Hand-over note after Tuesday's visit

The customer is a school for piano makers that lends instruments to village halls. They want a piano-playing robot: it drives up to an ordinary piano and replays recordings, loud and soft, on all 88 keys and the two outer pedals. The piano itself stays untouched. They will buy five a year.

The piano fixes these sizes:
- White key tops are 700 to 760 mm above the floor. Black keys stand 12 mm higher and begin 50 mm further back.
- Key tails are 13.7 mm apart; a key dips 10 mm. White keys begin about 45 mm behind the piano's front rail.
- The pedals are 200 mm apart and 40 to 80 mm high. They are pressed about 200 mm behind the rail, go down 15 mm and need 60 N to hold.

What it must do:
- Give at least 15 N at any key, and strike ten-note chords with both pedals held.
- Set its height in 30 seconds.
- Drive at 0.2 m/s, climb a 1:12 ramp and pass a 700 mm doorway. Length at most 1,450 mm, mass at most 85 kg.
- Carry its own supply, rated 24 V and 600 W on average, for a 45-minute recital. No mains on board.

Children stand round it, so they want an emergency stop on the machine, and height-setting parts that cannot trap fingers (ISO 13854). It works indoors.

The school has a lathe, a drill press and hand tools, and does its own repairs. One dead note must not mean stripping the machine. It is also their showpiece, so it should look dressed for a concert and carry a name.

Parts and shop time should stay under 12,000 euros a machine. Any special tooling has to pay for itself within five machines.

## Design

**What a ten-note chord does to the machine**

To leave 15 N at a key after springs and friction, I aim for 18 to 20 N at each fingertip. Ten keys then push back with about 190 N, some 217 mm in front of the machine's middle. That rocks the playing head with 190 × 0.217 = 41 N m. Two held pedals add 120 N, about 310 mm out.

The whole machine wants to tip about its rear tyres. With upright legs these would touch the floor 154 mm behind the middle, and a design mass of 68 kg would resist with 68 × 9.81 × 0.154 = 103 N m. The load is 190 × 0.371 + 120 × 0.464 = 126 N m. So the legs splay by 8.5° both ways, which moves the tyres out to 195 mm.

**88 strikers on a 13.7 mm pitch**

A solenoid straight above each key is the obvious layout. But a useful solenoid is 25 mm across and the keys are 13.7 mm apart. All 88 would also hang outside the lift, and they weigh 88 × 0.187 = 16.5 kg. Instead each finger is a seesaw, with its solenoid near the machine's long centre line. Odd and even keys use two staggered rows at x = 2 and 38, so neighbours in a row stand 27.4 mm apart with 2.4 mm between cases.

White fingers turn at x = 105 and black ones at x = 126, 12 mm higher. The row at x = 2 gives 17 N over 17 mm, the row at x = 38 gives 25 N over 11.5 mm. At the tips that makes:
- white: 17 × 103/89 = 19.7 N and 25 × 67/89 = 18.8 N
- black: 17 × 124/114 = 18.5 N and 25 × 88/114 = 19.3 N

The return spring takes up to about 1.6 N of this. Tips travel about 14 mm for a dip of 10; the rest is for floor, felts and flexing.

One long pivot rod would mean drawing out dozens of fingers to reach one. I use short rods, two for each of eight groups of keys, lying in half-round seats under screwed caps. One group lifts out alone; for the two outermost, the cowl and an end bracket come off first. Solenoids unscrew downward through a hatch 64 mm wide; a brace comes off for the few above it.

**A head that follows the piano's height**

Four upright screws could raise the head, but they must turn together, and each would take part of the rocking as a cantilever. I choose two scissors a side, drawn in by one level spindle with right- and left-hand threads. The tips then move from 690 to 790 mm above the floor.

The head should weigh about 32 kg, or 314 N. At the lowest position the links stand at 32°, so each nut pulls 157/tan 32° = 251 N. With Tr16 × 4 and friction of 0.15, both nuts need about 0.9 N m; the motor gives 1.5. The thread holds itself, so this motor has no brake. Each nut travels 132 mm at 110 rpm × 4 mm, which takes 18 s.

Against rocking, a steel tube of 18 × 4 joins the left and right inner links at each end of the lift. It carries up to 20.5/0.155 × 0.197 = 26 N m, which is 25 MPa in shear.

**Sideways through a door**

Two driven wheels and castors cannot shift along a keyboard to line up. Four driven pairs of omni wheels, set at 45°, go any way. Each leg holds a braked gearmotor, a jaw coupling and 2:1 bevel gears: 2.5 × 2 × 0.94 = 4.7 N m at 55 rpm, or 0.29 m/s at the tyre.

The ramp asks for 55 N and rolling perhaps 33 N. Over four axles at 45° that is 1.6 N m each. At the motor's 5 N m peak, the pinion shaft's 6 mm clip groove sees 118 MPa in shear. C45 yields at about 0.58 × 340 = 197 MPa; fatigue at the groove's sharp corners is still to be worked out.

When the robot turns, the two wheels of a pair want different speeds. The inner one therefore drives through a friction clutch that slips at about 2.2 N m. Its tyre, with 83 N on it, would scrub at 83 × 0.05 × 0.75 = 3.1 N m.

**Two feet on the pedals**

A box solenoid pushes each pedal arm's upright crank. It holds 110 N, of which the return spring takes 12. With an 80 mm pedal pressed down, this leaves about 98 × 114/180 = 62 N at the foot. Slotted uprights set the foot's height. In the lowest setting it still pushes a 40 mm pedal down by 20 mm.

**Energy, cables and the stop**

Three 25.6 V, 8 Ah packs hold 614 Wh, which is an hour at 600 W. A converter gives the solenoids 48 V at 30 A, with 0.1 F behind it for strikes. Twenty keys and both pedals draw 20 × 1.33 + 2 × 1.5 = 29.6 A. One trailing cable crosses the lift in a loop outside the links. In the head, power and data run round the ends of the solenoid rows, so only the solenoids' own leads pass over the hatch.

Children stand at both ends, and a single button would be 1.3 m away from one of them. So each end has its own, wired in series, and either one opens two contactors. One cuts the motors and the converter. The other cuts the driver boards and puts 4.7 ohm across the capacitors, which fall from 48 V to 5 V in 4.7 × 0.1 × ln(48/5) = 1.1 s.

**Made five at a time**

The cost limit rules out moulds and castings: 440 levers a year in four shapes cannot repay them. So:
- The base is 3 mm 5052 sheet, laser-cut, folded and TIG-welded. Tabs and ears locate the feet and motor plates. The cowl is 2 mm sheet. Both are polished.
- Levers, combs, hangers and pedal arms are flat 6061 profiles; only bores, seats, lands, threads and pockets are machined.
- Tracks, crossbars and the stop rail are sawn bar. Shafts, sleeves and acetal bushes are turned; the school can repeat the sleeves and bushes.
- Gear housings are milled from block.
- The belt cover is printed in nylon. The chrome bow tie, printed in ABS, and a red acrylic nameplate are the concert dress.

Solenoids, gearmotors, bevel gears, omni wheels, spindle, bearings and power units are bought.

**Assembly and service**

The shell is welded first, and the motor plates' holes are drilled afterwards in line with the feet. Gearboxes go up into the feet and motors down the legs. Floor, electrics, batteries and pedal unit follow, then the lift with the head floor on it. Solenoid rail, finger groups, wiring and cowl come last. With the head raised, the packs lift out between the scissors.

**Against the hand-over note**

- Keys: 17 N at the weakest finger after its spring, at the solenoids' rated force. A coil 40 K warmer draws 14 % less current. If its force falls in step, 18.8 × 0.86 − 1.6 = 14.6 N remain, just short of 15, and stronger solenoids are needed. This must be settled before release. Loudness, set by pulse width: to be tested.
- Ten-note chord with both pedals: the supply is sufficient. Tipping reaches about 139 N m against 130, so the front wheels may unload during the 30 ms pulse; the 76 kg that the pieces add up to would resist with 76 × 9.81 × 0.195 = 145 N m: to be tested. First the centre of mass must be worked out; if it leaves under 139 N m, ballast goes in on the piano side. I also expect about 3.3 mm of give in lift, tyres and head floor, out of a reserve of 3.6 to 3.9 mm. Uneven floors may cost key depth, and twenty-note chords probably will. To regain it, the head floor must be stiffened or the fingers' swing enlarged.
- Pedals: height and travel met; so is their place, with feet 200 mm apart that land about 190 to 200 mm behind the rail; 62 N before friction, to be tested. If friction takes more than 2 N, a stronger solenoid is needed.
- Key heights: met, 690 to 790 mm. Setting time: met, 18 s at rated speed.
- Reach: white tips land 71 mm behind the rail and black ones 117 mm, both on their keys. Lining up by camera and sensors: to be tested. Nothing is fixed to the piano.
- Speed 0.29/cos 45° = 0.41 m/s and ramp: met on paper.
- Doorway: met, 611 mm deep from the rear wheels to the pedal arms' uprights. Length: met, 1,320 mm over the stop buttons.
- Mass: planned at 68 kg; a sum of the pieces comes nearer 76. Under 85 either way, to be weighed.
- Supply: 24 V and no mains, met. An hour at 600 W; the real average is to be measured.
- Emergency stop: met, with a button at each end.
- Finger traps: missed. The crossbars keep 25 mm from the end walls, but the scissor links are unguarded and can pinch. A stiff bellows between the base's rim and the head must close them in all round, and unclip for changing packs and solenoids. Still to be checked: room for its folds between cable loop and piano, and the cooling air that the solenoids draw through their hatch.
- Repairs: met; one solenoid or one finger group comes out alone, though the two outer groups need the cowl and an end bracket off first.
- Showpiece: dress met, with polished shell, bow tie and nameplate. The plate is still blank; the school must say which name it carries.
- Cost: not costed. Laser-cut flat parts, sawn bar and bought drives serve it, and no piece needs a mould. Parts, shop time and, over five machines, the welding and drilling jigs still have to be priced.

The model that follows still lacks the bellows. That and the warm coils' force hold up its release.

design.py (build123d, millimetres) builds the pieces and their assembly, and ends with product, the parts list, where each made piece names the folder of its shop programs. Its other words: bodies: what moves as one, the first standing still; joins: how the copies of a body hold; joints: a tree, each at 0 in the pose drawn; flexible: thin and springy; loops: pins that close a linkage; couples: gears, screws, belts and cables; followers: pushed along until they touch; rolls: how it runs on the floor; springs: their two ends; cables: drawn only; order: each copy with the way it comes from, and how far; show: about six seconds of the product at work; along: threaded on before the wire is fixed; yearly: how many are made in a year; spec: the ratings, loads, sizes and flows of such a product; drives: what moves each axis; tools: tool points with their payload. Part 1 of 4:

FILE: design.py
"""A self-propelled piano player: 88 solenoid fingers on a scissor lift, two pedal feet, four omni wheel drives.

x points at the piano, y toward the bass, z up.
"""

import math
from collections import defaultdict
from functools import cache

from build123d import *


# Base
BASE_X, BASE_Y, BASE_TOP = 127, 330, 466  # half width, half length, rim
SHEET, BEND_R = 3, 4
EDGE_BREAK = 0.3  # on the sheets that are too large to tumble; at the seams the welds fill it
WALL_X, WALL_Y = BASE_X - SHEET, BASE_Y - SHEET
KNEE, SPLAY = 326, 8.5  # where the legs bend out, and how far
LEG_TOP, LEG_FOOT = 76, 50
LEG_TAB, PLATE_EAR, TAB_PLAY = (30, 12, 2.5), (57, 71), 0.15  # from the leg's corner: a tab's middle, width and depth; an ear's two ends
PLATE_NOSE = (-34, 0, 110)  # the motor plate's bowed edge
FLOOR_Z = 326  # underside of the tray
FLOOR_TOP, TRAY_X = FLOOR_Z + SHEET, WALL_X - 0.3
FLOOR_SCREW_Z, FLOOR_SCREW_Y = 341, (-150, 0, 150)
APRON, APRON_LENGTH, APRON_SCREW_Y, APRON_HOLE_Y, LAMP_Y = 30, 450, 85, 176, 212

# Wheel drives: X outward, Y along the axle; the foot stands upright, the pinion shaft leans with the leg
WHEEL_R, WHEEL_HUB_Y, WHEEL_WIDTH, ROLLERS, ROLLER_R = 50, 42, 53, 9, 7.5
ROLLER_ROWS = (29, 48)
LEG_INSET = 23  # from the leg's outer faces to the drive's axis
FOOT_X, FOOT_Y, FOOT_Z = 36, 38, 45  # the saddle, from the axle's middle
FOOT_SCREWS = [(y, z) for y in (-9, 9) for z in (-22, 22)]
CASE_IN, CASE_TOP = FOOT_X - SHEET, FOOT_Z - SHEET
CASE_Y, CASE_OUT, CASE_BORE, CASE_EDGE = 28, 32, 48, 3  # gear housing
CAP_SCREW, CAP_FLANGE, CAP_SPIGOT = 20, 5, 6
AXLE_D, AXLE_BEARING_Y, AXLE_END = 12, CASE_Y - CAP_SPIGOT, 94.5
AXLE_SEAT_END, RELIEF = AXLE_BEARING_Y + 8, 0.015  # beyond its seats a shaft is this much under size, a side
SLIP_SPRING, SLIP_SPRINGS = (12.2, 25, 0.7, 1), 3  # DIN 2093 C 25, 1.6 high when free, in series: 580 N, and still 520 after 0.4 of wear
LINING, PRESSURE_T = (12.2, 24, 1.5), 2  # bronze on steel at both faces of the hub: it slips at about 2.2 N m, the tyre at 3.2
SLIP_SHIM = 0.5  # 0.1 to 1.5 in steps of 0.1: sets the slip torque, and takes up tolerance and wear
SLIP_END = WHEEL_HUB_Y + WHEEL_WIDTH
SLIP_FACE = SLIP_END - SLIP_SPRINGS * SLIP_SPRING[3] - SLIP_SHIM - PRESSURE_T - LINING[2]  # floor of the hub's counterbore
SLIP_CAP_D, SLIP_FLAT, HUB_CAP_T = 28, 5, 4
COLLAR_BORE, COLLAR_SCREW_Y, COLLAR_FLAT = 12.05, 37, (5.5, 5)  # the flat: from the axis, and its length
KEY_W, KEY_LENGTH, KEY_DEPTH, KEY_Y = 4, 12, 2.5, (15, 55)  # DIN 6885
MODULE, PINION_TEETH, CROWN_TEETH, TOOTH_FACE = 1.5, 15, 30, 8
CROWN_FRONT, PINION_FRONT, PINION_PIN = 8, 16, 27.5
SLEEVE_D, SLEEVE_SEAT, SLEEVE_Z, SLEEVE_SCREW, SLEEVE_TOP = 28, 28, 32, 36, 78
SHAFT_D, SHAFT_FLAT, SHAFT_TOP, SHAFT_SEAT_END = 8, 3.5, 132, SLEEVE_Z + 7
END_THREAD, FOOT_THREAD, CAP_THREAD, FLAT_LENGTH = 13, 8.5, 9, 12
SEAT, TIGHT = 0.005, 0.03  # interference: a side on a bearing's tight ring, and across on pins and bronze bushes
SLIDING = 0.01  # play a side round a bearing's other ring
COUPLING_R, COUPLING_Z, COUPLING_SCREW = 10, 140, 12
FLANGE_Z, MOTOR_PLATE, MOTOR_FLOAT = 175, 6, 1  # a motor is centred on its coupling, and its flange is then screwed tight
FLANGE_SCREWS = [(-9, -25), (-9, 25)]  # beside the motor, where a driver comes down the leg
MOTOR_Z, MOTOR_SHAFT = FLANGE_Z + SHEET, 30
MOTOR_D, MOTOR_LENGTH, MOTOR_PILOT, MOTOR_SCREW_R = 36, 138, 20, 14

# Lift
LINK, LINK_W, LINK_T, LINK_ANGLE = 232, 20, 5, 38
LINK_EYE, LINK_PILOT = 10, 9.5  # the welding jig's rods pass through the inner links' pilots
LINK_BUSH = 8.05  # the bore, sized last with a mandrel, after pressing
TIE_TUBE = (18, 4)  # outside and wall; it makes both sides of the lift move as one, so that the keys can't rock the head
PIVOT_Y, SPINDLE_Z = 95, 448
LIFT_RANGE, OVERRUN = (-20, 80), 2  # at the slots' ends 25 stay free between crossbar and end wall (ISO 13854)
LINK_RUN, LINK_RISE = LINK * math.cos(math.radians(LINK_ANGLE)), LINK * math.sin(math.radians(LINK_ANGLE))
SLIDER_Y = [PIVOT_Y + math.sqrt(LINK**2 - (LINK_RISE + z) ** 2) for z in LIFT_RANGE]
SLOT_Y = (SLIDER_Y[0] + OVERRUN, SLIDER_Y[1] - OVERRUN)
LINK_X, RING = (87, 92.5), 5.1
TRACK_T, TRACK_H, TRACK_LENGTH, TRACK_SLOT = 8, 30, 653, 12.2
LOWER_TRACK_X, UPPER_TRACK_X, TRACK_SCREW_Y = 102.8, 73.5, 84
TRACK_GAP = WALL_X - LOWER_TRACK_X - TRACK_T
HEAD_SCREW_Y = (-138, -40, 40, 138)  # in solid bar, 11 short of the rollers' slots
LIMIT_SCREW_Z = -10.5
BAR_W, BAR_H, BAR_END, BAR_PIN = 16, 30, 86.5, 17  # a crossbar has 1 of room in a welded frame
NUT_D, NUT_FLANGE, NUT_SCREW_X, SPINDLE_LEAD = 22, 5, 18, 4
NUT_SHIM = 1  # 0 to 2 in steps of 0.1, chosen so that both scissors stand equally high
TIE_D, CLIP_X, CLIP_GROOVE, TIE_END = 8, 97.6, 0.95, 100.5
PIN_HEAD, PIN_REACH = (9.5, 1.5), CLIP_X - UPPER_TRACK_X - TRACK_T  # from a track's face to the clip
SPINDLE_SCREW_X, HOUSING_T = 17, 10
BELT_CENTRES, PULLEY_TEETH, PULLEY_Y = 75, 20, 349.5  # HTD 250-5M
PULLEY_R, BELT_PITCH, BELT_BACK, BELT_TOOTH = 15.35, 5, 1.7, (3, 2.06)
LIFT_MOTOR_Z, LIFT_MOTOR_LENGTH = SPINDLE_Z - BELT_CENTRES, 116
SLIDE, SLIDE_TRAVEL, SLIDE_WINDOW = (114, 48), 5, 36
SLIDE_SCREWS = [(-49, 6), (49, 6)]
COVER_R, COVER_DEPTH, COVER_WALL = (31, 23), 36.5, 2.5
COVER_SCREWS, COVER_POST = [(-8, -37), (8, -37)], (23, 11)  # the post stays 1.8 clear of the teeth of each run of the belt
KNOB_D, KNOB_Y, KNOB_LENGTH, KNOB_RINGS = 60, 368, 24, (5, 11, 17, 23)
RING_DEPTH, KNOB_BORE = 0.8, 15

# Head
HEAD_Y, HEAD_FRONT, HEAD_BACK, HEAD_BOTTOM, HEAD_TOP = 635, -34, 118, 595, 709
COWL, BOW, CHIN_Z, CHIN_Y = 2, 96, 551, 295
COWL_Y = HEAD_Y - COWL
BOW_R = (COWL_Y**2 + BOW**2) / (2 * BOW)
BOW_X = HEAD_FRONT - BOW + BOW_R  # axis of the bow
WING_Y = 360  # each wing is cut square to the bow here
WING_SLOTS = [
    [(106, 676), (240, 683), (612, 692, 3), (612, 685, 3), (235, 662, 40), (106, 640)],
    [(104, 628), (250, 653, 40), (606, 665, 3), (606, 658, 3), (227, 634, 20), (104, 593)],
    [(147, 590), (260, 625, 40), (596, 635, 3), (596, 628, 3), (236, 604), (206, 588)],
    [(298, 596, 2), (586, 606, 3), (586, 599, 3), (298, 580, 2)],
]
END_SLOTS = [(-3, 90, 688), (-10, 92, 664), (-16, 86, 640), (-23, 79, 616)]  # from, to, height
DECK_BACK = -16
DECK_SLOTS = [
    [(-88, 108, 3), (-74, 320, 1500), (-47, 530, 1), (-44, 530, 1), (-63, 320, 1500), (-72, 108, 3)],
    [(-52, 128, 3), (-44, 270, 1000), (-29, 410, 1), (-26, 410, 1), (-34, 270, 1000), (-37, 128, 3)],
]
COWL_SCREWS, SENSOR_SCREW, SENSOR_CORNER, SENSOR_T = [(96, 687), (105, 612)], (110, 649), (101, 641), 8
SENSOR_LEAD, SENSOR_PILOT, SENSOR_REACH = (108, (SENSOR_CORNER[1] + HEAD_TOP) / 2), 12, 8
BUMPER, BUMPER_Z = (12, 1240, 5), 688  # the sensors' feelers touch the piano 3 before this felt does
STOP_BUTTON, STOP_NOTCH = (80, 652), 29  # on each end
CHIN_SCREW_Y, CHIN_SCREW_Z, CHIN_REACH = (-175, -62, 62, 175), 569, 24
NAMEPLATE, NAMEPLATE_Z, NAMEPLATE_SCREW = (208, 84, 12), 648, 24
TIE_Z, TIE_SCREW_Z = 706, 700
HEAD_FLOOR_Z = SPINDLE_Z + LINK_RISE + TRACK_H / 2
HEAD_FLOOR_TOP = HEAD_FLOOR_Z + SHEET
HEAD_SOCKET, PLUG_DROP, CAMERA_Z = (94, 62), 22, 672
FUSE_BOX = ((-100, 0), (32, 80, 36), 50)  # middle, size, pitch of its screws
HATCH_X, HATCH_END = (-12, 52), 610  # one opening under all the solenoids, which are changed and cooled through it
BRACE, BRACE_Y, BRACE_SCREW_X = (100, 24), (-336, -171, 171, 336), 40  # screwed on from below; one at a time comes off to free the solenoids over it
PLATE = 6
FRAME_Y = COWL_Y - PLATE
RAIL_FRONT, RAIL_BACK, RAIL_Z, RAIL_T = -26, HEAD_BACK - SHEET, 696, 8
RAIL_TOP, RAIL_MID = RAIL_Z + RAIL_T, RAIL_Z + RAIL_T / 2
RAIL_END_X, RAIL_BACK_Y = (60, 84), (-560, -330, -100, 100, 330, 560)
PILLAR, PILLAR_X, PILLAR_PITCH = (10, 20), -19, 198
PILLAR_Y = [k * PILLAR_PITCH for k in range(-3, 4)]
FRONT_LANE = -37  # the head's supply runs back along the pillars here
FLOOR_TIES = [(HEAD_SOCKET[0], 200), (HEAD_SOCKET[0], 560), (FRONT_LANE, PILLAR_Y[-2]), (FRONT_LANE, PILLAR_Y[-3])]
BOARD, BOARD_HOLES, BOARD_Z = (196, 64, 2), (187, 52), 660
CHANNELS, CHANNEL_PITCH, SOCKET_ROW = 16, 11, -26
POWER_SOCKET, BUS_SOCKETS = (-40, 24), [(-76, 24), (76, 24)]
KEYS_ON_BOARDS = (15, 15, 14, 14, 15, 15)

# Fingers, from the bass: standard keyboard, key tails 13.7 apart
KEYS, KEY_PITCH = range(1, 89), 13.7
OCTAVES = [range(max(f, 1), min(f + 12, 89)) for f in range(-3, 88, 12)]  # F to E, with a comb between each two
COMB_AFTER = [keys[-1] for keys in OCTAVES[:-1]]
ROD, ROD_D, ROD_SPIGOT = {"white": (105, 746), "black": (126, 758)}, 6, 5
SPARE_HOLES = [(114, 746), (136, 758)]
ROW_X = {"long": 2, "short": 38}
TIP = {"white": (194, 729), "black": (240, 741)}  # the middle of a nose's sole
SWING = {"white": 9.3, "black": 7}  # 14 at the tip: a key dip of 10, and 4 for an uneven floor and for the felts
TAIL_Z, TAIL_PAST = 733, 14
FELT, PAD, TIP_T, TIP_H = 3, (26, 9), 6, 16
DOVETAIL, TIP_SQUEEZE = (8, 11, 5), 0.1  # neck, head, depth
BUSH_D, BUSH_COLLAR, BUSH_NOSE, BUSH_PLAY, BUSH_LEAD = 9, 11, 0.75, 0.1, 0.4
RETURN_D, RETURN_POCKET, RETURN_X, RETURN_Z, RETURN_LENGTH = 4, 4.3, 143, 733, 18  # the springs under the noses
SOLENOID_D, SOLENOID_LENGTH, SOLENOID_NOSE, SOLENOID_POLE, SOLENOID_HEX, SOLENOID_LEAD = 25, 55, 12, 14, (17, 4), 10.5
STROKE = {"long": 17, "short": 11.5}  # each row closes its air gap within its own travel
KEY_FORCE = {"long": 17, "short": 25}  # the same work a stroke: 19 N at every tip
COMB_SCREW_X, COMB_ENDS, COMB_STEP, COMB_RELIEF = (64, 86), (93, 137.5), 111, 0.3
COMB_CAP_NOSE, COMB_CAP_SCREW, COMB_CAP_HEEL = 5.5, 7, 11.5  # from the rod's axis
COMB_CAP_H, COMB_THREAD = 8, 9  # M3 at 0.8 N m: 1300 N, against 720 N of prying when all the fingers of both its rods strike
STOP_X, STOP_Z, STOP_BAR = 146, 733, (16, 8)

# Pedals
PEDAL_Y, PEDAL_X, PEDAL_Z, PEDAL_SWING = 100, 140, 162, 14
ARM_T, ARM_GAP, CRANK, ARM_KNEE, ARM_TOE = 5, 50, (-30, 114), (77, 25), (195, -29)
UPRIGHT_T, UPRIGHT_LEAN, PRONG_GAP = 4, 11, 73
FOOT_DROP, FOOT_SET = 42, (-16, 20)  # the slots suit pedals that stand 40 to 80 above the floor
FOOT_AXLE, FOOT_ROLLER, FOOT_D, FOOT_WIDTH = 10, 16, 22, 40
HUB_END = ARM_GAP / 2 + ARM_T
SPACER_LENGTH = WHEEL_HUB_Y - AXLE_SEAT_END
HANGER_Y = PEDAL_Y + HUB_END + 1.2 + SPACER_LENGTH
BEAM, BEAM_SCREW_Y = 20, 40
BEAM_X, BEAM_Z = WALL_X - SHEET - BEAM / 2, FLOOR_Z - SHEET - BEAM / 2
STAY_AT = (-52, 232)
PUSH_PIN = (PEDAL_X + CRANK[0], PEDAL_Z + CRANK[1])
PUSH_X, PUSH_LENGTH, PUSH_HALF, PUSH_SCREW_Y = 44, 100, 40, 25
PUSH_HOLD, PUSH_FORCE = 110, 220
BRIDGE, BRIDGE_SCREW = (70, 10), 20
BRIDGE_Z = PUSH_PIN[1] - PUSH_HALF - BRIDGE[1]
PUSH_REACH, DASHPOT_Y, SPRING_LENGTH = PUSH_PIN[0] - PUSH_X, 46, 52

# Units on the base floor: middle, size, pitch of the two screws along y
UNITS = {
    "Capacitor bank": ((-86, 0), (30, 164, 138), 130),
    "Boost converter": ((-41, 0), (54, 196, 190), 160),
    "Logic converter": ((0, 285), (50, 60, 20), 44),
    "Contactor": ((50, 212), (40, 60, 55), 44),
    "Fuse holder": ((88, 212), (30, 60, 40), 44),
    "Fuse block": ((-20, 147), (64, 70, 45), 54),
    "Coil contactor": ((-88, 135), (45, 60, 55), 44),
    "Safety relay": ((-50, 278), (22.5, 80, 70), 60),
    "Dump resistor": ((-85, 258), (30, 36, 16), 24),
}
DRIVER, DRIVER_SCREWS = (60, 60, 22), 50
DRIVERS = {"treble": ((-85, -170), 180), "lift": ((-17, -140), 180), "bass": ((-85, 205), 0)}  # middle, and how far each is turned
PLUG_H, PLUG_WALL, CABLE_BEND = 8, 2, 3.2  # a lead bends at so many diameters
BATTERY, BATTERY_X, PACKS = (60, 88, 180), 47, 3  # with the head raised they lift out between the scissors, the middle one first
STRAP_W, STRAP_T, FOAM, FOAM_SQUEEZED = 25, 1.5, 4, 3
STACK_Y, STACK_TOP = PACKS * BATTERY[1] / 2, FLOOR_TOP + FOAM_SQUEEZED + BATTERY[2]
BOX_X, BOX_Y, BOX_H, BOX_T, BOX_FOOT, BOX_SCREW_X = BATTERY[0] / 2 + 0.5, STACK_Y + 2.5, 135, 2, (50, 19), 16
BOX_SCREW_Y = BOX_Y + 11.5
TIE_EYE, TIE_MOUNT_Y, TIE_MOUNT_Z, LANE_Z = 12, 60, 385, 405
TRAILING_D, P_CLIP_Y = 11, 68  # the cable across the lift
P_CLIP_EYE = ((TRACK_T + TRACK_GAP) / 2, TRAILING_D / 2 + 1)  # from its screw
CONTROLLER, CONTROLLER_AT, CONTROLLER_SCREWS = (120, 40, 110), (-32, 205), (-40, 20)
PEDAL_BOARD_AT, STANDOFF = (0, -238), 10
PANEL_D = {"Stop button": 22, "Main switch": 20, "Charging socket": 16, "Reset button": 16, "Head socket": 20}
PANEL_HOLES = {"Main switch": (0, 385), "Charging socket": (48, 385), "Reset button": (48, 418)}  # in the bass panel
PANEL_DEPTH = 32

PITCH = {3: 0.5, 4: 0.7, 5: 0.8, 6: 1}
CLEAR = {3: 3.4, 4: 4.5, 5: 5.5, 6: 6.6}
CLINCH_HOLE = {3: 4.2, 4: 5.4, 5: 6.4}
SUNK_HEAD = 2.24  # ISO 10642, times the thread
SIDES = (-1, 1)
X, Y, Z = Vector(1, 0, 0), Vector(0, 1, 0), Vector(0, 0, 1)

# Each unit's sockets
# The face; on the top x and y from the middle, on a side how far along and how high; the lead's diameter
SOCKETS = {
    "Capacitor bank": {"in": (-Y, 0, 85, 9), "out": (Y, 0, 94, 9)},
    "Boost converter": {"plus": (Y, -4, 120, 7), "minus": (Y, 10, 120, 7), "out": (-Y, 15, 85, 9)},
    "Logic converter": {"in": (-Y, -19, 12, 4), "out": (-Y, -6, 12, 4)},
    "Contactor": {"in": (Y, -12, 46, 7), "out": (-X, 6, 34, 7), "coil": (Z, -12, 20, 3)},
    "Fuse holder": {**{f"pack {k}": (-Y, 2, 7 + 12 * k, 7) for k in range(PACKS)}, "plus": (Z, 0, 12, 7), "minus": (Z, 0, -22, 7), "charger": (Y, 0, 18, 5)},
    "Fuse block": {"switched": (Y, 18, 34, 7), "live": (Y, 4, 34, 7), "minus": (Z, 24, 27, 7), "logic": (Y, 1, 12, 4), "data": (Y, -9, 16, 4), "relay": (Z, -8, 29, 4),
                   "boost plus": (Z, -25, -6, 7), "boost minus": (Z, -11, -6, 7), "48 V": (Z, 6, 10, 9), "head": (X, 13, 34, 11),
                   "bass": (Z, -24, 28, 6), "lift": (Z, 15, -23, 6), "pedals": (Z, 26, -23, 6), "treble": (Z, 22, -9, 6)},
    "Coil contactor": {"in": (Z, 2, -14, 9), "out": (Z, 12, 20, 9), "coil": (Z, -3, 24, 3), "dump": (Z, -15, 23, 5)},
    "Safety relay": {"loop": (Z, 5, -32, 4), "48 V": (Z, -5, -32, 3), "state": (Z, 5, -16, 3), "24 V": (Z, 5, -2, 3), "reset": (Z, 5, 12, 3)},
    "Dump resistor": {"in": (Z, -8, -4, 5)},
    "Motor driver": {"supply": (Z, 0, -22, 6), "bus in": (Z, 20, -22, 3), "bus on": (Z, -20, -22, 3),
                     "motor 1": (Z, -20, 22, 5), "motor 2": (Z, -4, 22, 5), "limit 1": (Z, 11, 22, 3), "limit 2": (Z, 23, 22, 3)},
}

LEAN = math.tan(math.radians(SPLAY))
LEG_WAY = Vector(-LEAN, -LEAN, 1).normalized()
AXLE_AT = Vector(BASE_X, BASE_Y, WHEEL_R) + Vector(1, 1, 0) * ((KNEE - WHEEL_R) * LEAN - LEG_INSET)
LEG_TILT = math.degrees(math.acos(LEG_WAY.Z))
UP_THE_LEG = Z.rotate(Axis.Y, -LEG_TILT)  # seen from the foot


def polar(r, degrees, about=(0, 0)):
    return about[0] + r * math.cos(math.radians(degrees)), about[1] + r * math.sin(math.radians(degrees))


MOTOR_SCREWS = [polar(MOTOR_SCREW_R, 45 + 90 * k) for k in range(4)]
FLANGE_MOTOR_SCREWS = [polar(MOTOR_SCREW_R, 90 * k) for k in range(4)]
CAP_SCREWS = [(a * CAP_SCREW, b * CAP_SCREW) for a in SIDES for b in SIDES]
BOARD_SCREWS = [(a * BOARD_HOLES[0] / 2, b * BOARD_HOLES[1] / 2) for a in SIDES for b in SIDES]
FUSE_BOX_SCREWS = [(FUSE_BOX[0][0], s * FUSE_BOX[2] / 2) for s in SIDES]
BRACE_SCREWS = [(sum(HATCH_X) / 2 + s * BRACE_SCREW_X, y) for y in BRACE_Y for s in SIDES]
COMB_CAP_SCREWS = [(x + s * COMB_CAP_SCREW, z) for s, (x, z) in zip(SIDES, ROD.values())]  # on the lands
BRACKET_SCREWS = [*[(x, RAIL_MID) for x in RAIL_END_X], (STOP_X, STOP_Z)]
ARM_TOP = polar(PRONG_GAP, 90 - UPRIGHT_LEAN, ARM_TOE)
ARM_FOOT = polar(-FOOT_DROP, 90 - UPRIGHT_LEAN, ARM_TOE)


def key_y(key):
    return (44.5 - key) * KEY_PITCH


def key_kind(key):
    return "long" if key % 2 else "short", "black" if key % 12 in (2, 5, 7, 10, 0) else "white"


def key_set(key):
    """The keys whose fingers share a rod with this one's."""
    return [k for keys in OCTAVES if key in keys for k in keys if key_kind(k)[1] == key_kind(key)[1]]


def on_bow(y):
    """A frame on the fascia's inner face, its X pointing inward."""
    return Pos(BOW_X, 0, 0) * Rot(0, 0, -math.degrees(math.asin(y / BOW_R))) * Pos(COWL - BOW_R, 0, 0)


def outline(*corners):
    """A face through corners (x, y) or (x, y, radius)."""
    if sum(a[0] * b[1] - a[1] * b[0] for a, b in zip(corners, corners[1:] + corners[:1])) < 0:
        corners = corners[::-1]
    points, runs = [Vector(*c[:2]) for c in corners], []
    for k, (corner, p) in enumerate(zip(corners, points)):
        back, on = (points[k - 1] - p).normalized(), (points[(k + 1) % len(points)] - p).normalized()
        if len(corner) == 2:
            runs.append([p])
        else:
            r, half = corner[2], math.acos(back.dot(on)) / 2
            runs.append([p + back * (r / math.tan(half)), p + (back + on).normalized() * (r / math.sin(half) - r), p + on * (r / math.tan(half))])
    edges = []
    for run, after in zip(runs, runs[1:] + runs[:1]):
        if len(run) == 3:
            edges.append(Edge.make_three_point_arc(*run))
        edges.append(Edge.make_line(run[-1], after[0]))
    return Face(Wire(edges))


def half_section(*corners):
    """The section (r, z) of a round piece."""
    return Plane.XZ * outline(*corners)


def ring_section(bore, outside, z0, z1):
    return half_section((bore / 2, z0), (outside / 2, z0), (outside / 2, z1), (bore / 2, z1))


def holes(points, d):
    """Round holes in the current sketch."""
    with Locations(*points):
        Circle(d / 2, mode=Mode.SUBTRACT)


def bar(a, b, width, mode=Mode.ADD):
    """A round-ended bar from a to b in the current sketch."""
    SlotCenterPoint((Vector(*a) + Vector(*b)) / 2, b, width, mode=mode)


def block(x0, x1, y0, y1, z0, z1, mode=Mode.ADD):
    with Locations(((x0 + x1) / 2, (y0 + y1) / 2, (z0 + z1) / 2)):
        Box(x1 - x0, y1 - y0, z1 - z0, mode=mode)


def drill(points, way, d, depth, blind=False):
    """Holes in the current part; a blind one ends in the drill's point."""
    tip = d / 2 / math.tan(math.radians(59)) if blind else 0
    bit = Solid.revolve(half_section((0, 0), (d / 2, 0), (d / 2, depth), (0, depth + tip)), 360, Axis.Z)
    add([Plane(p, z_dir=way).location * bit for p in points], mode=Mode.SUBTRACT)


def tap(points, way, d, depth):
    """Blind threads, drilled two pitches deeper than they are tapped."""
    drill(points, way, d - PITCH[d], depth + 2 * PITCH[d], blind=True)
    drill(points, way, d, depth)


def broken_edges(blank, t):
    """A sheet with its outline and cut-outs chamfered on both faces, in the current part."""
    add(blank)
    normals = defaultdict(list)
    for side in faces():
        for border in side.edges():
            normals[border].append(side.normal_at(border @ 0.5))
    chamfer([border for border, ways in normals.items() if ways[0].dot(ways[-1]) < 0.5 and not border.is_closed and abs(border.length - t) > 0.1], EDGE_BREAK)


# Base shell


def leg_panel(half, corner):
    """A wall with two splayed legs, in the current part. Its outer face is y = 0; the base's corner lies at x = corner."""
    s = math.radians(SPLAY)
    setback = BEND_R * math.tan(s / 2)
    with BuildSketch(Plane.XZ) as wall:
        add(outline((-half, KNEE + setback), (half, KNEE + setback), (half, BASE_TOP), (-half, BASE_TOP)))
        with Locations((0, KNEE + setback)):
            SlotOverall(2 * (corner - LEG_TOP), 8, mode=Mode.SUBTRACT)
    extrude(wall.sketch, -SHEET)
    length = (KNEE - WHEEL_R - FOOT_Z - SHEET * math.sin(s)) / math.cos(s)
    flare, rake = length * math.sin(s), math.degrees(math.atan(math.sin(s)))
    drop = (Vector(BASE_X, BASE_Y, KNEE) - AXLE_AT).dot(LEG_WAY) - FLANGE_Z + MOTOR_PLATE / 2
    splayed = Plane((0, 0, KNEE), X, (0, -math.cos(s), math.sin(s)))
    for side in SIDES:
        x0, x1 = side * (corner - LEG_TOP), side * half
        root = Pos(0, 0, KNEE + setback) * outline((x0, 0), (x1, 0), (x1, SHEET), (x0, SHEET))
        revolve(root, Axis((0, -BEND_R, KNEE + setback), -X), SPLAY)
        with BuildSketch() as leg:
            add(outline((x0, -setback), (x1, -setback), (side * (half + flare), -length), (side * (corner + flare - LEG_FOOT), -length)))
            with Locations((side * (corner + flare - LEG_TAB[0]), -length)):  # the tab that stands in the saddle
                Rectangle(LEG_TAB[1], 2 * LEG_TAB[2])
            with Locations(Pos(side * corner, 0) * Rot(0, 0, side * rake) * Pos(-side * (PLATE_EAR[0] + 5), -drop)):  # the notch for the motor plate's ear
                Rectangle(10 + 2 * TAB_PLAY, MOTOR_PLATE + 2 * TAB_PLAY, mode=Mode.SUBTRACT)
        extrude(splayed * leg.sketch, -SHEET)


@cache
def side_panel_blank():
    with BuildPart() as part:
        leg_panel(WALL_Y - 0.05, BASE_Y)
        drill([(y, 0, FLOOR_SCREW_Z) for y in FLOOR_SCREW_Y], Y, CLEAR[5], SHEET)
        drill([(s * TRACK_SCREW_Y, 0, SPINDLE_Z) for s in SIDES], Y, CLEAR[5], SHEET)
    return part.part


@cache
def make_side_panel():
    blank = side_panel_blank()
    with BuildPart() as part:
        broken_edges(blank, SHEET)
    return part.part


def spindle_notch():
    """The spindle drops into this notch"""
    block(-7, 7, 0, SHEET, SPINDLE_Z, BASE_TOP, Mode.SUBTRACT)
    drill([(0, 0, SPINDLE_Z)], Y, 14, SHEET)
    drill([(s * SPINDLE_SCREW_X, 0, SPINDLE_Z) for s in SIDES], Y, CLINCH_HOLE[4], SHEET)


@cache
def treble_panel_blank():
    with BuildPart() as part:
        leg_panel(BASE_X, BASE_X)
        spindle_notch()
        with BuildSketch(Plane.XZ):  # the lift motor slides down in these until its belt is taut
            for (x, z), width in [((0, 0), SLIDE_WINDOW), *[(at, CLEAR[4]) for at in SLIDE_SCREWS]]:
                bar(*[(x, LIFT_MOTOR_Z + z + s * SLIDE_TRAVEL / 2) for s in SIDES], width)
        extrude(amount=-SHEET, mode=Mode.SUBTRACT)
        drill([(x, 0, SPINDLE_Z + z) for x, z in COVER_SCREWS], Y, CLINCH_HOLE[4], SHEET)
    return part.part


@cache
def make_treble_panel():
    blank = treble_panel_blank()
    with BuildPart() as part:
        broken_edges(blank, SHEET)
    return part.part


@cache
def bass_panel_blank():
    with BuildPart() as part:
        leg_panel(BASE_X, BASE_X)
        spindle_notch()
        for name, (x, z) in PANEL_HOLES.items():
            drill([(-x, 0, z)], Y, PANEL_D[name] + 0.5, SHEET)
    return part.part


@cache
def make_bass_panel():
    blank = bass_panel_blank()
    with BuildPart() as part:
        broken_edges(blank, SHEET)
    return part.part


@cache
def make_foot_saddle():
    out, outer_skirt, inner_skirt = BEND_R + SHEET, -38, -30
    corner, slant = LEG_INSET - FOOT_Z * LEAN, LEG_TAB[2] * LEAN
    with BuildPart() as part:
        with BuildSketch(Plane.XZ):
            add(outline((FOOT_X, outer_skirt), (FOOT_X, FOOT_Z, out), (-FOOT_X, FOOT_Z, out), (-FOOT_X, inner_skirt),
                        (-CASE_IN, inner_skirt), (-CASE_IN, CASE_TOP, BEND_R), (CASE_IN, CASE_TOP, BEND_R), (CASE_IN, outer_skirt)))
        extrude(amount=FOOT_Y, both=True)
        drill([(FOOT_X, 0, -43)], -X, 52, SHEET)  # the arch
        drill([((CASE_TOP + SHEET / 2) * UP_THE_LEG.X / UP_THE_LEG.Z, 0, FOOT_Z)], -Z, SLEEVE_D + 2.5, SHEET)
        drill([(-FOOT_X, y, z) for y, z in FOOT_SCREWS], X, CLEAR[5], SHEET)
        with BuildSketch(Plane.XY.offset(CASE_TOP)):  # slots for the leg's tabs
            with Locations(*[Rot(0, 0, -45 * s) * Pos(corner - (SHEET - slant) / 2, s * (corner - LEG_TAB[0])) for s in SIDES]):
                Rectangle(SHEET + slant + 2 * TAB_PLAY, LEG_TAB[1] + 2 * TAB_PLAY)
        extrude(amount=SHEET, mode=Mode.SUBTRACT)
    return part.part


@cache
def make_motor_plate():
    """Its ears lie in the leg's notches. Its holes are drilled after welding, from a jig that is screwed into the saddle like the gear housing."""
    s = math.radians(SPLAY)
    half = 90 - math.degrees(math.acos(math.sin(s) ** 2)) / 2  # half the angle between the leg's walls
    outer, inner = (((LEG_INSET * math.cos(s) - t) / math.sin(math.radians(half)), 0) for t in (0, SHEET))
    root, end = (polar(along, 180 - half, outer) for along in PLATE_EAR)
    side = [polar(SHEET, 270 - half, root), root, (*end, 3)]
    with BuildPart() as part:
        with BuildSketch():
            add(outline(inner, *side, PLATE_NOSE, *[(x, -y, *r) for x, y, *r in reversed(side)]))
            holes([(0, 0)], MOTOR_PILOT + MOTOR_FLOAT)
            holes(FLANGE_SCREWS, 4)
        extrude(amount=MOTOR_PLATE)
    return part.part


@cache
def make_motor_flange():  # screwed to its motor at the bench
    with BuildPart() as part:
        with BuildSketch():
            add(outline((26.5, 0, 16), (-9, 35.5, 7), (-20, 24.5, 7), (-20, -24.5, 7), (-9, -35.5, 7)))
            holes([(0, 0)], MOTOR_PILOT + 0.3)
            holes(FLANGE_SCREWS, 4 + MOTOR_FLOAT)
        extrude(amount=SHEET)
        with Locations(*[Plane((*at, 0), z_dir=-Z) for at in FLANGE_MOTOR_SCREWS]):
            CounterSinkHole(CLEAR[3] / 2, SUNK_HEAD * 3 / 2, SHEET, 90)
    return part.part


@cache
def make_track_ledge():
    notch = TRACK_T / 2 + 0.3
    with BuildPart() as part:
        extrude(outline((-14, -12, 2), (14, -12, 2), (14, 7, 2), (notch, 7, 1), (notch, 0), (-notch, 0), (-notch, 7, 1), (-14, 7, 2)), PLATE)
    return part.part


def unit_screws():
    """Where the units are screwed to the base floor from below."""
    units = [(at, pitch) for at, _, pitch in UNITS.values()] + [(at, DRIVER_SCREWS) for at, _ in DRIVERS.values()]
    return [(x, y + s * pitch / 2) for (x, y), pitch in units for s in SIDES]


BOX_SCREWS = [(BATTERY_X + a * BOX_SCREW_X, b * BOX_SCREW_Y) for a in SIDES for b in SIDES]
BEAM_SCREWS = [(a * BEAM_X, b * BEAM_SCREW_Y) for a in SIDES for b in SIDES]
STANDOFFS = [(PEDAL_BOARD_AT[0] + u, PEDAL_BOARD_AT[1] + v) for u, v in BOARD_SCREWS]
FLOOR_GROMMET = (64, -183)


@cache
def base_floor_blank():
    out, inner, rim, wide, tongue = BEND_R + SHEET, TRAY_X - SHEET, FLOOR_SCREW_Z + 10, 248, 104
    with BuildPart() as part:
        with BuildSketch(Plane.XZ):
            add(outline((TRAY_X, rim), (TRAY_X, FLOOR_Z, out), (-TRAY_X, FLOOR_Z, out), (-TRAY_X, rim),
                        (-inner, rim), (-inner, FLOOR_TOP, BEND_R), (inner, FLOOR_TOP, BEND_R), (inner, rim)))
        extrude(amount=wide, both=True)
        with BuildSketch(Plane.XY.offset(FLOOR_Z)):  # tongues between the wheel motors
            for s in SIDES:
                add(outline((-tongue, s * wide), (-tongue, s * 277, 4), (-70, s * 277, 4), (-70, s * 320, 4),
                            (70, s * 320, 4), (70, s * 277, 4), (tongue, s * 277, 4), (tongue, s * wide)))
        extrude(amount=SHEET)
        with BuildSketch(Plane.XY.offset(FLOOR_Z)):
            for points, d in ((unit_screws() + BOX_SCREWS + [(x, CONTROLLER_AT[1]) for x in CONTROLLER_SCREWS], CLEAR[4]),
                              (BEAM_SCREWS, CLEAR[5]), (STANDOFFS, CLINCH_HOLE[3]), ([FLOOR_GROMMET], 26)):
                with Locations(*points):
                    Circle(d / 2)
            with Locations((sum(CONTROLLER_SCREWS) / 2, CONTROLLER_AT[1])):  # window over the controller's sockets
                RectangleRounded(44, 30, 4)
            with Locations(*[(BATTERY_X, s * (STACK_Y + 2)) for s in SIDES]):  # the battery strap passes here
                SlotCenterToCenter(STRAP_W + 1, 4)
        extrude(amount=SHEET, mode=Mode.SUBTRACT)
        for s in SIDES:
            drill([(s * TRAY_X, y, FLOOR_SCREW_Z) for y in FLOOR_SCREW_Y], X * -s, CLINCH_HOLE[5], SHEET)
    return part.part


@cache
def make_base_floor():
    blank = base_floor_blank()
    with BuildPart() as part:
        broken_edges(blank, SHEET)
    return part.part


@cache
def make_apron():
    """Angle 30 x 30 x 3 along Z; its X leg lies under the floor, its Y leg hangs down."""
    with BuildPart() as part:
        extrude(outline((0, 0), (APRON, 0), (APRON, SHEET), (SHEET, SHEET), (SHEET, APRON), (0, APRON)), APRON_LENGTH / 2, both=True)
        drill([(0, FLOOR_Z - BEAM_Z, s * APRON_SCREW_Y) for s in SIDES], X, CLEAR[5], SHEET)
        drill([(0, FLOOR_Z - BEAM_Z, -LAMP_Y)], X, 8, SHEET)
        drill([(0, FLOOR_Z - BEAM_Z, -APRON_HOLE_Y)], X, CLEAR[4], SHEET)
        drill([(WALL_X - BEAM_X, 0, s * BEAM_SCREW_Y) for s in SIDES], Y, CLEAR[5], SHEET)
    return part.part


@cache
def make_battery_wall():  # two are welded to a box that keeps the packs off the spindle
    t, (width, reach) = BOX_T, BOX_FOOT
    with BuildPart() as part:
        with BuildSketch(Plane.XY.offset(3 * t)):
            add(outline((-BOX_X, -BOX_Y), (-BOX_X, BOX_Y, t), (BOX_X + t, BOX_Y), (BOX_X + t, BOX_Y + t), (-BOX_X - t, BOX_Y + t, 2 * t), (-BOX_X - t, -BOX_Y)))
        extrude(amount=BOX_H - 3 * t)
        with BuildSketch(Plane.YZ):
            add(outline((BOX_Y, 3 * t), (BOX_Y, 0, 2 * t), (BOX_Y + reach, 0), (BOX_Y + reach, t), (BOX_Y + t, t, t), (BOX_Y + t, 3 * t)))
        extrude(amount=width / 2, both=True)
        drill([(s * BOX_SCREW_X, BOX_SCREW_Y, 0) for s in SIDES], Z, CLINCH_HOLE[4], t)
    return part.part


@cache
def make_battery_pad():  # takes up the packs' height under the strap
    with BuildPart() as part:
        with BuildSketch():
            Rectangle(BATTERY[0] - 5, 2 * STACK_Y - 2)
        extrude(amount=FOAM)
    return part.part


# Wheel drives


@cache
def make_gear_housing():
    with BuildPart() as part:
        with BuildSketch(Plane.XZ):
            add(outline((-CASE_IN, -CASE_OUT), (CASE_OUT, -CASE_OUT), (CASE_OUT, CASE_TOP - CASE_EDGE), (CASE_OUT - CASE_EDGE, CASE_TOP),
                        (CASE_EDGE - CASE_IN, CASE_TOP), (-CASE_IN, CASE_TOP - CASE_EDGE)))
            holes([(0, 0)], CASE_BORE)
        extrude(amount=CASE_Y, both=True)
        drill([(0, 0, 0)], UP_THE_LEG, SLEEVE_D - 2, SLEEVE_SEAT)
        drill([UP_THE_LEG * SLEEVE_SEAT], UP_THE_LEG, SLEEVE_D, CASE_TOP)
        drill([UP_THE_LEG * SLEEVE_SCREW + Y * CASE_Y], -Y, 4, CASE_Y)
        for s in SIDES:
            tap([(x, s * CASE_Y, z) for x, z in CAP_SCREWS], Y * -s, 4, CAP_THREAD)
        tap([(-CASE_IN, y, z) for y, z in FOOT_SCREWS], X, 5, FOOT_THREAD)
    return part.part


@cache
def make_bearing_cap():  # slides over a 6001 bearing, with end float
    spigot, seat, floor = CASE_BORE / 2 - 0.02, 14 + SLIDING, 8.1 - CAP_SPIGOT
    with BuildPart() as part:
        revolve(half_section((14.4, -CAP_SPIGOT), (spigot - 0.6, -CAP_SPIGOT), (spigot, 0.6 - CAP_SPIGOT), (spigot, 0), (CASE_OUT, 0),
                             (CASE_OUT, CAP_FLANGE - 0.5), (CASE_OUT - 0.5, CAP_FLANGE), (10, CAP_FLANGE), (10, floor),
                             (seat, floor), (seat, 0.4 - CAP_SPIGOT)), Axis.Z)
        drill([(x, y, CAP_FLANGE) for x, y in CAP_SCREWS], -Z, CLEAR[4], CAP_FLANGE)
    return part.part


AXLE_FLATS = [(SLIP_FLAT, -SLIP_END, -SLIP_FACE), (COLLAR_FLAT[0], *[s * COLLAR_FLAT[1] / 2 - COLLAR_SCREW_Y for s in SIDES])]  # they drive the clutch


@cache
def make_axle():
    """Tight only under the gear and the bearings. The keyed wheel slides onto one end; the slip wheel runs on the other."""
    r, free, collar = AXLE_D / 2 + SEAT, AXLE_D / 2 - RELIEF, 7.5
    end = lambda z: [(r, AXLE_SEAT_END), (free, AXLE_SEAT_END + 1), (free, z - 0.6), (free - 0.6, z), (0, z)]
    with BuildPart() as part:
        revolve(half_section(*[(a, -z) for a, z in reversed(end(SLIP_END))], (r, -AXLE_BEARING_Y), (collar, -AXLE_BEARING_Y),
                             (collar, CROWN_FRONT), (r, CROWN_FRONT), *end(AXLE_END)), Axis.Z)
        with BuildSketch(Plane.YZ.offset(AXLE_D / 2 - KEY_DEPTH)):
            with Locations(*[(0, y) for y in KEY_Y]):
                SlotOverall(KEY_LENGTH, KEY_W - TIGHT, rotation=90)  # P9
        extrude(amount=KEY_W, mode=Mode.SUBTRACT)
        for height, z0, z1 in AXLE_FLATS:
            block(height, r, -r, r, z0, z1, Mode.SUBTRACT)
        tap([(0, 0, AXLE_END)], -Z, 5, END_THREAD)
        tap([(0, 0, -SLIP_END)], Z, 5, END_THREAD)
    return part.part


@cache
def make_pinion_sleeve():
    """Carries two 608 bearings: the upper is pressed in, the lower slides in on its shaft."""
    r, tight, sliding, low, top = SLEEVE_D / 2 - 0.02, 11 - SEAT, 11 + SLIDING, SLEEVE_SEAT, SLEEVE_TOP
    with BuildPart() as part:
        revolve(half_section((11.4, low), (r - 0.3, low), (r, low + 0.3), (r, top - 1), (r - 1, top), (11.4, top), (tight, top - 0.4), (tight, top - 7),
                             (9, top - 7), (9, SLEEVE_Z + 7), (sliding, SLEEVE_Z + 7), (sliding, low + 0.4)), Axis.Z)
    return part.part


@cache
def make_pinion_shaft():
    """Tight only under the pinion and the lower bearing."""
    r, free = SHAFT_D / 2 + SEAT, SHAFT_D / 2 - SLIDING
    with BuildPart() as part:
        revolve(half_section((0, PINION_FRONT), (r - 0.5, PINION_FRONT), (r, PINION_FRONT + 0.5), (r, SHAFT_SEAT_END), (free, SHAFT_SEAT_END), (free, SLEEVE_TOP), (3, SLEEVE_TOP),
                             (3, SLEEVE_TOP + 0.75), (free, SLEEVE_TOP + 0.75), (free, SHAFT_TOP - 0.5), (free - 0.5, SHAFT_TOP), (0, SHAFT_TOP)), Axis.Z)
        block(-r, -SHAFT_FLAT, -r, r, SHAFT_TOP - FLAT_LENGTH, SHAFT_TOP, Mode.SUBTRACT)
        drill([(-r, 0, PINION_PIN)], X, 3 - TIGHT / 3, 2 * r)
    return part.part


@cache
def make_bearing_spacer():  # between the inner rings on the pinion shaft
    with BuildPart() as part:
        revolve(ring_section(SHAFT_D + 0.2, 12, SHAFT_SEAT_END, SLEEVE_TOP - 7), Axis.Z)
    return part.part


@cache
def make_wheel_spacer():  # also stands beside each pedal arm
    with BuildPart() as part:
        revolve(ring_section(AXLE_D + 0.2, 17, 0, SPACER_LENGTH), Axis.Z)
    return part.part


@cache
def make_hub_cap():
    with BuildPart() as part:
        revolve(half_section((CLEAR[5] / 2, 0), (13, 0), (13, 2), (11, HUB_CAP_T), (CLEAR[5] / 2, HUB_CAP_T)), Axis.Z)
    return part.part


@cache
def make_clutch_collar():  # bears on the bearing's inner ring; the inner friction washer runs on its face
    bore, back, face = COLLAR_BORE / 2, CASE_Y + CAP_FLANGE + 0.5, WHEEL_HUB_Y - LINING[2]
    with BuildPart() as part:
        revolve(half_section((bore + BUSH_LEAD, AXLE_SEAT_END), (8.5, AXLE_SEAT_END), (8.5, back), (12.5, back), (12.5, face), (bore, face), (bore, AXLE_SEAT_END + BUSH_LEAD)), Axis.Z)
        drill([(0, 0, COLLAR_SCREW_Y)], X, 4, 13)
    return part.part


@cache
def make_pressure_washer():  # slides on the axle's flat, so that the springs never turn against anything
    with BuildPart() as part:
        with BuildSketch():
            Circle(LINING[1] / 2)
            holes([(0, 0)], AXLE_D + 0.2)
            with Locations((SLIP_FLAT + 0.1, 0)):
                Rectangle(2, AXLE_D, align=(Align.MIN, Align.CENTER))
        extrude(amount=PRESSURE_T)
    return part.part


@cache
def make_clutch_cap():
    """The slip wheel's hub cap. Its skirt stands in the hub, guides the disc springs and keeps dirt off them."""
    r, pocket, skirt = SLIP_CAP_D / 2, SLIP_SPRING[1] / 2 + 0.3, -5
    with BuildPart() as part:
        revolve(half_section((CLEAR[5] / 2, 0), (pocket, 0), (pocket, skirt + 0.3), (pocket + 0.3, skirt), (r, skirt), (r, 2), (r - 2, HUB_CAP_T), (CLEAR[5] / 2, HUB_CAP_T)), Axis.Z)
    return part.part


# Lift


def link_sketch(eye=LINK_EYE):
    with BuildSketch() as sketch:
        SlotCenterToCenter(LINK, LINK_W)
        holes([(k * LINK / 2, 0) for k in (-1, 0, 1)], eye)
    return sketch.sketch


@cache
def make_scissor_link():
    with BuildPart() as part:
        extrude(link_sketch(), LINK_T)
    return part.part


@cache
def make_inner_link():
    """Two are welded to a tie tube. The frame's eyes are then reamed in line."""
    with BuildPart() as part:
        extrude(link_sketch(), LINK_T)
    return part.part


def track_sketch():
    with BuildSketch() as sketch:
        Rectangle(TRACK_LENGTH, TRACK_H)
        for s in SIDES:
            bar(*[(s * y, 0) for y in SLOT_Y], TRACK_SLOT, Mode.SUBTRACT)
    return sketch.sketch

@cache
def make_lower_track():
    with BuildPart() as part:
        extrude(track_sketch(), TRACK_T)
        drill([(s * PIVOT_Y, 0, 0) for s in SIDES], Z, TIE_D, TRACK_T)
        drill([(s * TRACK_SCREW_Y, 0, 0) for s in SIDES], Z, 5, TRACK_T)
        drill([(y, LIMIT_SCREW_Z, 0) for y in SLIDER_Y], Z, 3, TRACK_T)
        tap([(P_CLIP_Y, TRACK_H / 2, TRACK_T / 2)], -Y, 4, 9)
    return part.part


@cache
def make_upper_track():
    with BuildPart() as part:
        extrude(track_sketch(), TRACK_T)
        drill([(s * PIVOT_Y, 0, 0) for s in SIDES], Z, TIE_D, TRACK_T)
        tap([(y, TRACK_H / 2, TRACK_T / 2) for y in HEAD_SCREW_Y], -Y, 4, 11)
    return part.part


@cache
def make_crossbar():
    with BuildPart() as part:
        with BuildSketch():
            Rectangle(2 * BAR_END, BAR_H)
            holes([(0, 0)], NUT_D + 0.2)
            holes([(s * NUT_SCREW_X, 0) for s in SIDES], 5)
        extrude(amount=BAR_W / 2, both=True)
        for s in SIDES:
            drill([(s * BAR_END, 0, 0)], X * -s, 7.8, BAR_PIN + 0.5, blind=True)
            drill([(s * BAR_END, 0, 0)], X * -s, TIE_D - TIGHT, BAR_PIN)
    return part.part


def clip_end():
    """The section of a lift pivot's end, with its groove for a DIN 6799 clip."""
    r = TIE_D / 2 - 0.02
    return [(r, CLIP_X), (3.5, CLIP_X), (3.5, CLIP_X + CLIP_GROOVE), (r, CLIP_X + CLIP_GROOVE), (r, TIE_END - 0.5), (r - 0.5, TIE_END), (0, TIE_END)]


@cache
def make_tie_rod():
    half = clip_end()
    with BuildPart() as part:
        revolve(half_section(*[(a, -z) for a, z in reversed(half)], *half), Axis.Z)
    return part.part


@cache
def make_pivot_pin():  # pressed through a track up to its head; a link and two spacers turn on it
    end, seat, head = [(r, z - CLIP_X + PIN_REACH) for r, z in clip_end()], (TIE_D + TIGHT) / 2, -TRACK_T - PIN_HEAD[1]
    with BuildPart() as part:
        revolve(half_section((0, head), (PIN_HEAD[0] / 2, head), (PIN_HEAD[0] / 2, -TRACK_T), (seat, -TRACK_T), (seat, -0.5), (end[0][0], 0), *end), Axis.Z)
    return part.part


@cache
def make_tie_tube():
    d, wall = TIE_TUBE
    with BuildPart() as part:
        revolve(ring_section(d - 2 * wall, d, -LINK_X[0], LINK_X[0]), Axis.Z)
    return part.part


@cache
def make_track_roller():
    end = RING + TRACK_T - 0.5
    with BuildPart() as part:
        revolve(half_section((4.05, 0), (9, 0), (9, RING), (6, RING), (6, end - 0.4), (5.6, end), (4.05, end)), Axis.Z)
    return part.part


@cache
def make_link_spacer():
    with BuildPart() as part:
        revolve(ring_section(8.2, 16, 0, RING), Axis.Z)
    return part.part


@cache
def make_spacer():
    with BuildPart() as part:
        revolve(ring_section(CLEAR[5], 12, 0, TRACK_GAP), Axis.Z)
    return part.part


@cache
def make_spindle_housing():  # seat for a 608 bearing, with end float for the welded shell
    seat, floor = 11 - SEAT, 7.5
    with BuildPart() as part:
        revolve(half_section((11.4, 0), (23, 0), (23, HOUSING_T - 0.5), (22.5, HOUSING_T), (8, HOUSING_T), (8, floor), (seat, floor), (seat, 0.4)), Axis.Z)
        drill([(s * SPINDLE_SCREW_X, 0, 0) for s in SIDES], Z, CLEAR[4], HOUSING_T)
    return part.part


@cache
def make_motor_slide():
    with BuildPart() as part:
        with BuildSketch():
            RectangleRounded(*SLIDE, 4)
            holes([(0, 0)], MOTOR_PILOT + 0.3)
            holes(MOTOR_SCREWS, CLEAR[3])
            holes(SLIDE_SCREWS, CLINCH_HOLE[4])
        extrude(amount=SHEET)
    return part.part


def pear(top, bottom):
    """The outline round the two pulleys, with these radii."""
    lean = math.degrees(math.asin((top - bottom) / BELT_CENTRES))
    low = (0, -BELT_CENTRES)
    a, b, c, d = polar(top, -lean), polar(top, 180 + lean), polar(bottom, 180 + lean, low), polar(bottom, -lean, low)
    return Face(Wire([Edge.make_three_point_arc(a, (0, top), b), Edge.make_line(b, c),
                      Edge.make_three_point_arc(c, (0, low[1] - bottom), d), Edge.make_line(d, a)]))


@cache
def make_belt_cover():
    with BuildPart() as part:
        extrude(pear(*COVER_R), COVER_DEPTH)
        chamfer(part.edges().group_by(Axis.Z)[-1], 2)
        extrude(pear(*[r - COVER_WALL for r in COVER_R]), COVER_DEPTH - COVER_WALL, mode=Mode.SUBTRACT)
        with BuildSketch():  # post between the belt's runs
            with Locations((0, COVER_SCREWS[0][1])):
                RectangleRounded(*COVER_POST, 3)
        extrude(amount=COVER_DEPTH - 1)
        with BuildSketch(Plane.XY.offset(COVER_DEPTH - 1)):  # wider under the screws' heads, 6 outside the belt
            bar(*COVER_SCREWS, 12)
        extrude(amount=-5)
        drill([(x, y, 0) for x, y in COVER_SCREWS], Z, CLEAR[4], COVER_DEPTH)
        drill([(x, y, COVER_DEPTH) for x, y in COVER_SCREWS], -Z, 8, 2)
        drill([(0, 0, 0)], Z, SHAFT_D + 2, COVER_DEPTH)
    return part.part


@cache
def make_knob():
    r = KNOB_D / 2
    with BuildPart() as part:
        revolve(half_section((0, 0), (10.5, 0), (11, 0.5), (11, 10), (r - 2, 10), (r, 12), (r, KNOB_LENGTH - 3), (r - 3, KNOB_LENGTH), (0, KNOB_LENGTH)), Axis.Z)
        with Locations((0, 0, KNOB_LENGTH + 2 - RING_DEPTH)):
            for ring in KNOB_RINGS:
                Torus(ring, 2, mode=Mode.SUBTRACT)
        drill([(0, 0, 0)], Z, 8.05, KNOB_BORE, blind=True)
        drill([(0, 11, 5)], -Y, 4, 11)
    return part.part


# Head


@cache
def head_floor_blank():
    r = BOW_R - COWL - 1.5
    front, heel = BOW_X - math.sqrt(r**2 - FRAME_Y**2), RAIL_BACK - 10
    with BuildPart() as part:
        with BuildSketch(Plane.XY.offset(HEAD_FLOOR_Z)):
            with BuildLine():
                ThreePointArc((front, FRAME_Y), (BOW_X - r, 0), (front, -FRAME_Y))
                Polyline((front, -FRAME_Y), (heel, -FRAME_Y), (heel, FRAME_Y), (front, FRAME_Y))
            make_face()
            holes([(s * (UPPER_TRACK_X + TRACK_T / 2), y) for s in SIDES for y in HEAD_SCREW_Y], CLEAR[4])
            holes([(PILLAR_X, y) for y in PILLAR_Y], CLEAR[4])
            holes([(on_bow(y) * Pos(CHIN_REACH, 0, 0)).position for y in CHIN_SCREW_Y], CLEAR[4])
            holes([HEAD_SOCKET], PANEL_D["Head socket"] + 0.5)
            holes(FUSE_BOX_SCREWS, CLEAR[4])
            holes(BRACE_SCREWS, CLINCH_HOLE[4])
            with Locations((sum(HATCH_X) / 2, 0)):
                RectangleRounded(HATCH_X[1] - HATCH_X[0], 2 * HATCH_END, 8, mode=Mode.SUBTRACT)
        extrude(amount=SHEET)
        with BuildSketch(Plane.XZ):
            add(outline((heel, HEAD_FLOOR_Z), (HEAD_BACK, HEAD_FLOOR_Z, BEND_R + SHEET), (HEAD_BACK, HEAD_TOP), (RAIL_BACK, HEAD_TOP),
                        (RAIL_BACK, HEAD_FLOOR_TOP, BEND_R), (heel, HEAD_FLOOR_TOP)))
        extrude(amount=FRAME_Y, both=True)
        drill([(HEAD_BACK, y, RAIL_MID) for y in RAIL_BACK_Y], -X, CLEAR[4], SHEET)
        drill([(HEAD_BACK, 0, CAMERA_Z)], -X, 11, SHEET)
        drill([(HEAD_BACK, s * 14, CAMERA_Z) for s in SIDES], -X, CLEAR[3], SHEET)
    return part.part


@cache
def make_head_floor():
    blank = head_floor_blank()
    with BuildPart() as part:
        broken_edges(blank, SHEET)
    return part.part


@cache
def make_hatch_brace():
    with BuildPart() as part:
        with BuildSketch():
            RectangleRounded(*BRACE, 4)
            holes([(s * BRACE_SCREW_X, 0) for s in SIDES], CLEAR[4])
        extrude(amount=SHEET)
    return part.part


@cache
def make_solenoid_rail():
    with BuildPart() as part:
        with BuildSketch():
            add(outline((RAIL_FRONT, -FRAME_Y), (RAIL_BACK, -FRAME_Y), (RAIL_BACK, FRAME_Y), (RAIL_FRONT, FRAME_Y)))
            holes([(ROW_X[key_kind(key)[0]], key_y(key)) for key in KEYS], SOLENOID_NOSE)  # M12 x 1
            holes([(PILLAR_X, y) for y in PILLAR_Y], CLEAR[4])
            holes([(x, key_y(key + 0.5)) for x in COMB_SCREW_X for key in COMB_AFTER], CLEAR[3])
            for keys in OCTAVES:  # the coils' heat leaves here
                with Locations((82, key_y((keys[0] + keys[-1]) / 2))):
                    RectangleRounded(36, (len(keys) - 3) * KEY_PITCH, 10, mode=Mode.SUBTRACT)
        extrude(amount=RAIL_T)
        tap([(RAIL_BACK, y, RAIL_T / 2) for y in RAIL_BACK_Y], -X, 4, 9)
        for s in SIDES:
            tap([(x, s * FRAME_Y, RAIL_T / 2) for x in RAIL_END_X], Y * -s, 4, 12)
    return part.part


@cache
def make_pillar():
    with BuildPart() as part:
        with BuildSketch(Plane.XY.offset(HEAD_FLOOR_TOP)):
            Rectangle(*PILLAR)
        extrude(amount=RAIL_Z - HEAD_FLOOR_TOP)
        tap([(0, 0, HEAD_FLOOR_TOP)], Z, 4, 11)
        tap([(0, 0, RAIL_Z)], -Z, 4, 11)
        drill([(-PILLAR[0] / 2, a * (PILLAR_PITCH - BOARD_HOLES[0]) / 2, BOARD_Z + b * BOARD_HOLES[1] / 2) for a in SIDES for b in SIDES], X, 3, PILLAR[0])
    return part.part


@cache
def make_end_bracket():
    """Its arm stays 16 and more above the white keys, clear of the piano's key block."""
    with BuildPart() as part:
        with BuildSketch():
            add(outline((49, HEAD_BOTTOM + 3, 3), (HEAD_BACK, HEAD_BOTTOM + 3, 3), (HEAD_BACK, HEAD_TOP - 1, 1), (96, HEAD_TOP - 1, 1),
                        (112, 726, 14), (156, 726, 3), (156, 767, 3), (109, 767, 3), (107, 756, 3), (78, 747, 60), (49, 730, 36)))
            holes(ROD.values(), ROD_SPIGOT)
            holes([SENSOR_LEAD], SENSOR_PILOT)
            holes([STOP_BUTTON], PANEL_D["Stop button"] + 0.5)
            holes([*SPARE_HOLES, *BRACKET_SCREWS], CLEAR[4])
            holes([*COWL_SCREWS, SENSOR_SCREW], 4)
        extrude(amount=PLATE)
        for z, way in ((0, -Z), (PLATE, Z)):  # countersunk on both faces, so that one jig serves both ends
            with Locations(*[Plane((*at, z), z_dir=way) for at in BRACKET_SCREWS]):
                CounterSinkHole(CLEAR[4] / 2, 4.5, PLATE, 90)
    return part.part


def comb_sketch(stock=0):
    """Two lands, each with a half-round seat. stock: what the laser leaves on them for the mill."""
    x0, x1, seat = STOP_X - STOP_BAR[0] / 2 - 0.2, STOP_X + STOP_BAR[0] / 2 + 0.2, STOP_Z - STOP_BAR[1] / 2
    low, high = (z + stock for _, z in ROD.values())
    with BuildSketch() as sketch:
        add(outline((55, RAIL_TOP), (55, 728, 30), (COMB_ENDS[0] + 2 * stock, low), (COMB_STEP + 0.5, low), (COMB_STEP + 0.5, high), (x0, high), (x0, seat), (x1, seat), (x1, 736, 1),
                    (x1 + 6, 736, 1), (x1 + 6, 721, 4), (110, 721, 14), (96, RAIL_TOP)))
        holes(ROD.values(), ROD_D - 2 * stock)
    return sketch.sketch


@cache
def make_comb():
    """Two rods butt in each seat. Each end bears on 1.6 or more of it, at 16 MPa when all its fingers strike."""
    with BuildPart() as part:
        extrude(comb_sketch(), PLATE)
        tap([(x, RAIL_TOP, PLATE / 2) for x in COMB_SCREW_X], Y, 3, COMB_THREAD)
        tap([(*at, PLATE / 2) for at in COMB_CAP_SCREWS], -Y, 3, COMB_THREAD)
    return part.part


def comb_cap_sketch(stock=0):
    """About the rod's axis: one land under the screw, and a relieved nose beyond the seat. stock: as on the comb."""
    parting = [(-COMB_CAP_NOSE, COMB_RELIEF), (0, COMB_RELIEF), (0, 0), (COMB_CAP_HEEL, 0)]
    with BuildSketch() as sketch:
        add(outline(*[(x, z - stock) for x, z in parting], (COMB_CAP_HEEL, COMB_CAP_H, 1), (-COMB_CAP_NOSE, COMB_CAP_H, 3)))
        holes([(0, 0)], ROD_D - 2 * stock)
    return sketch.sketch


@cache
def make_comb_cap():
    """Each seat of a comb has its own cap, screwed down solid on that seat's land. The two then make a bore of 6 round the rods, which keep the cap from turning."""
    with BuildPart() as part:
        extrude(comb_cap_sketch(), PLATE)
        drill([(COMB_CAP_SCREW, 0, PLATE / 2)], Y, CLEAR[3], COMB_CAP_H)
    return part.part


def dovetail(x, z, over=0):
    """The corners of a fingertip's root, or of its seat in the lever."""
    neck, head, depth = DOVETAIL
    return [(x - (neck + over) / 2, z), (x - (head + over) / 2, z + depth), (x + (head + over) / 2, z + depth), (x + (neck + over) / 2, z)]
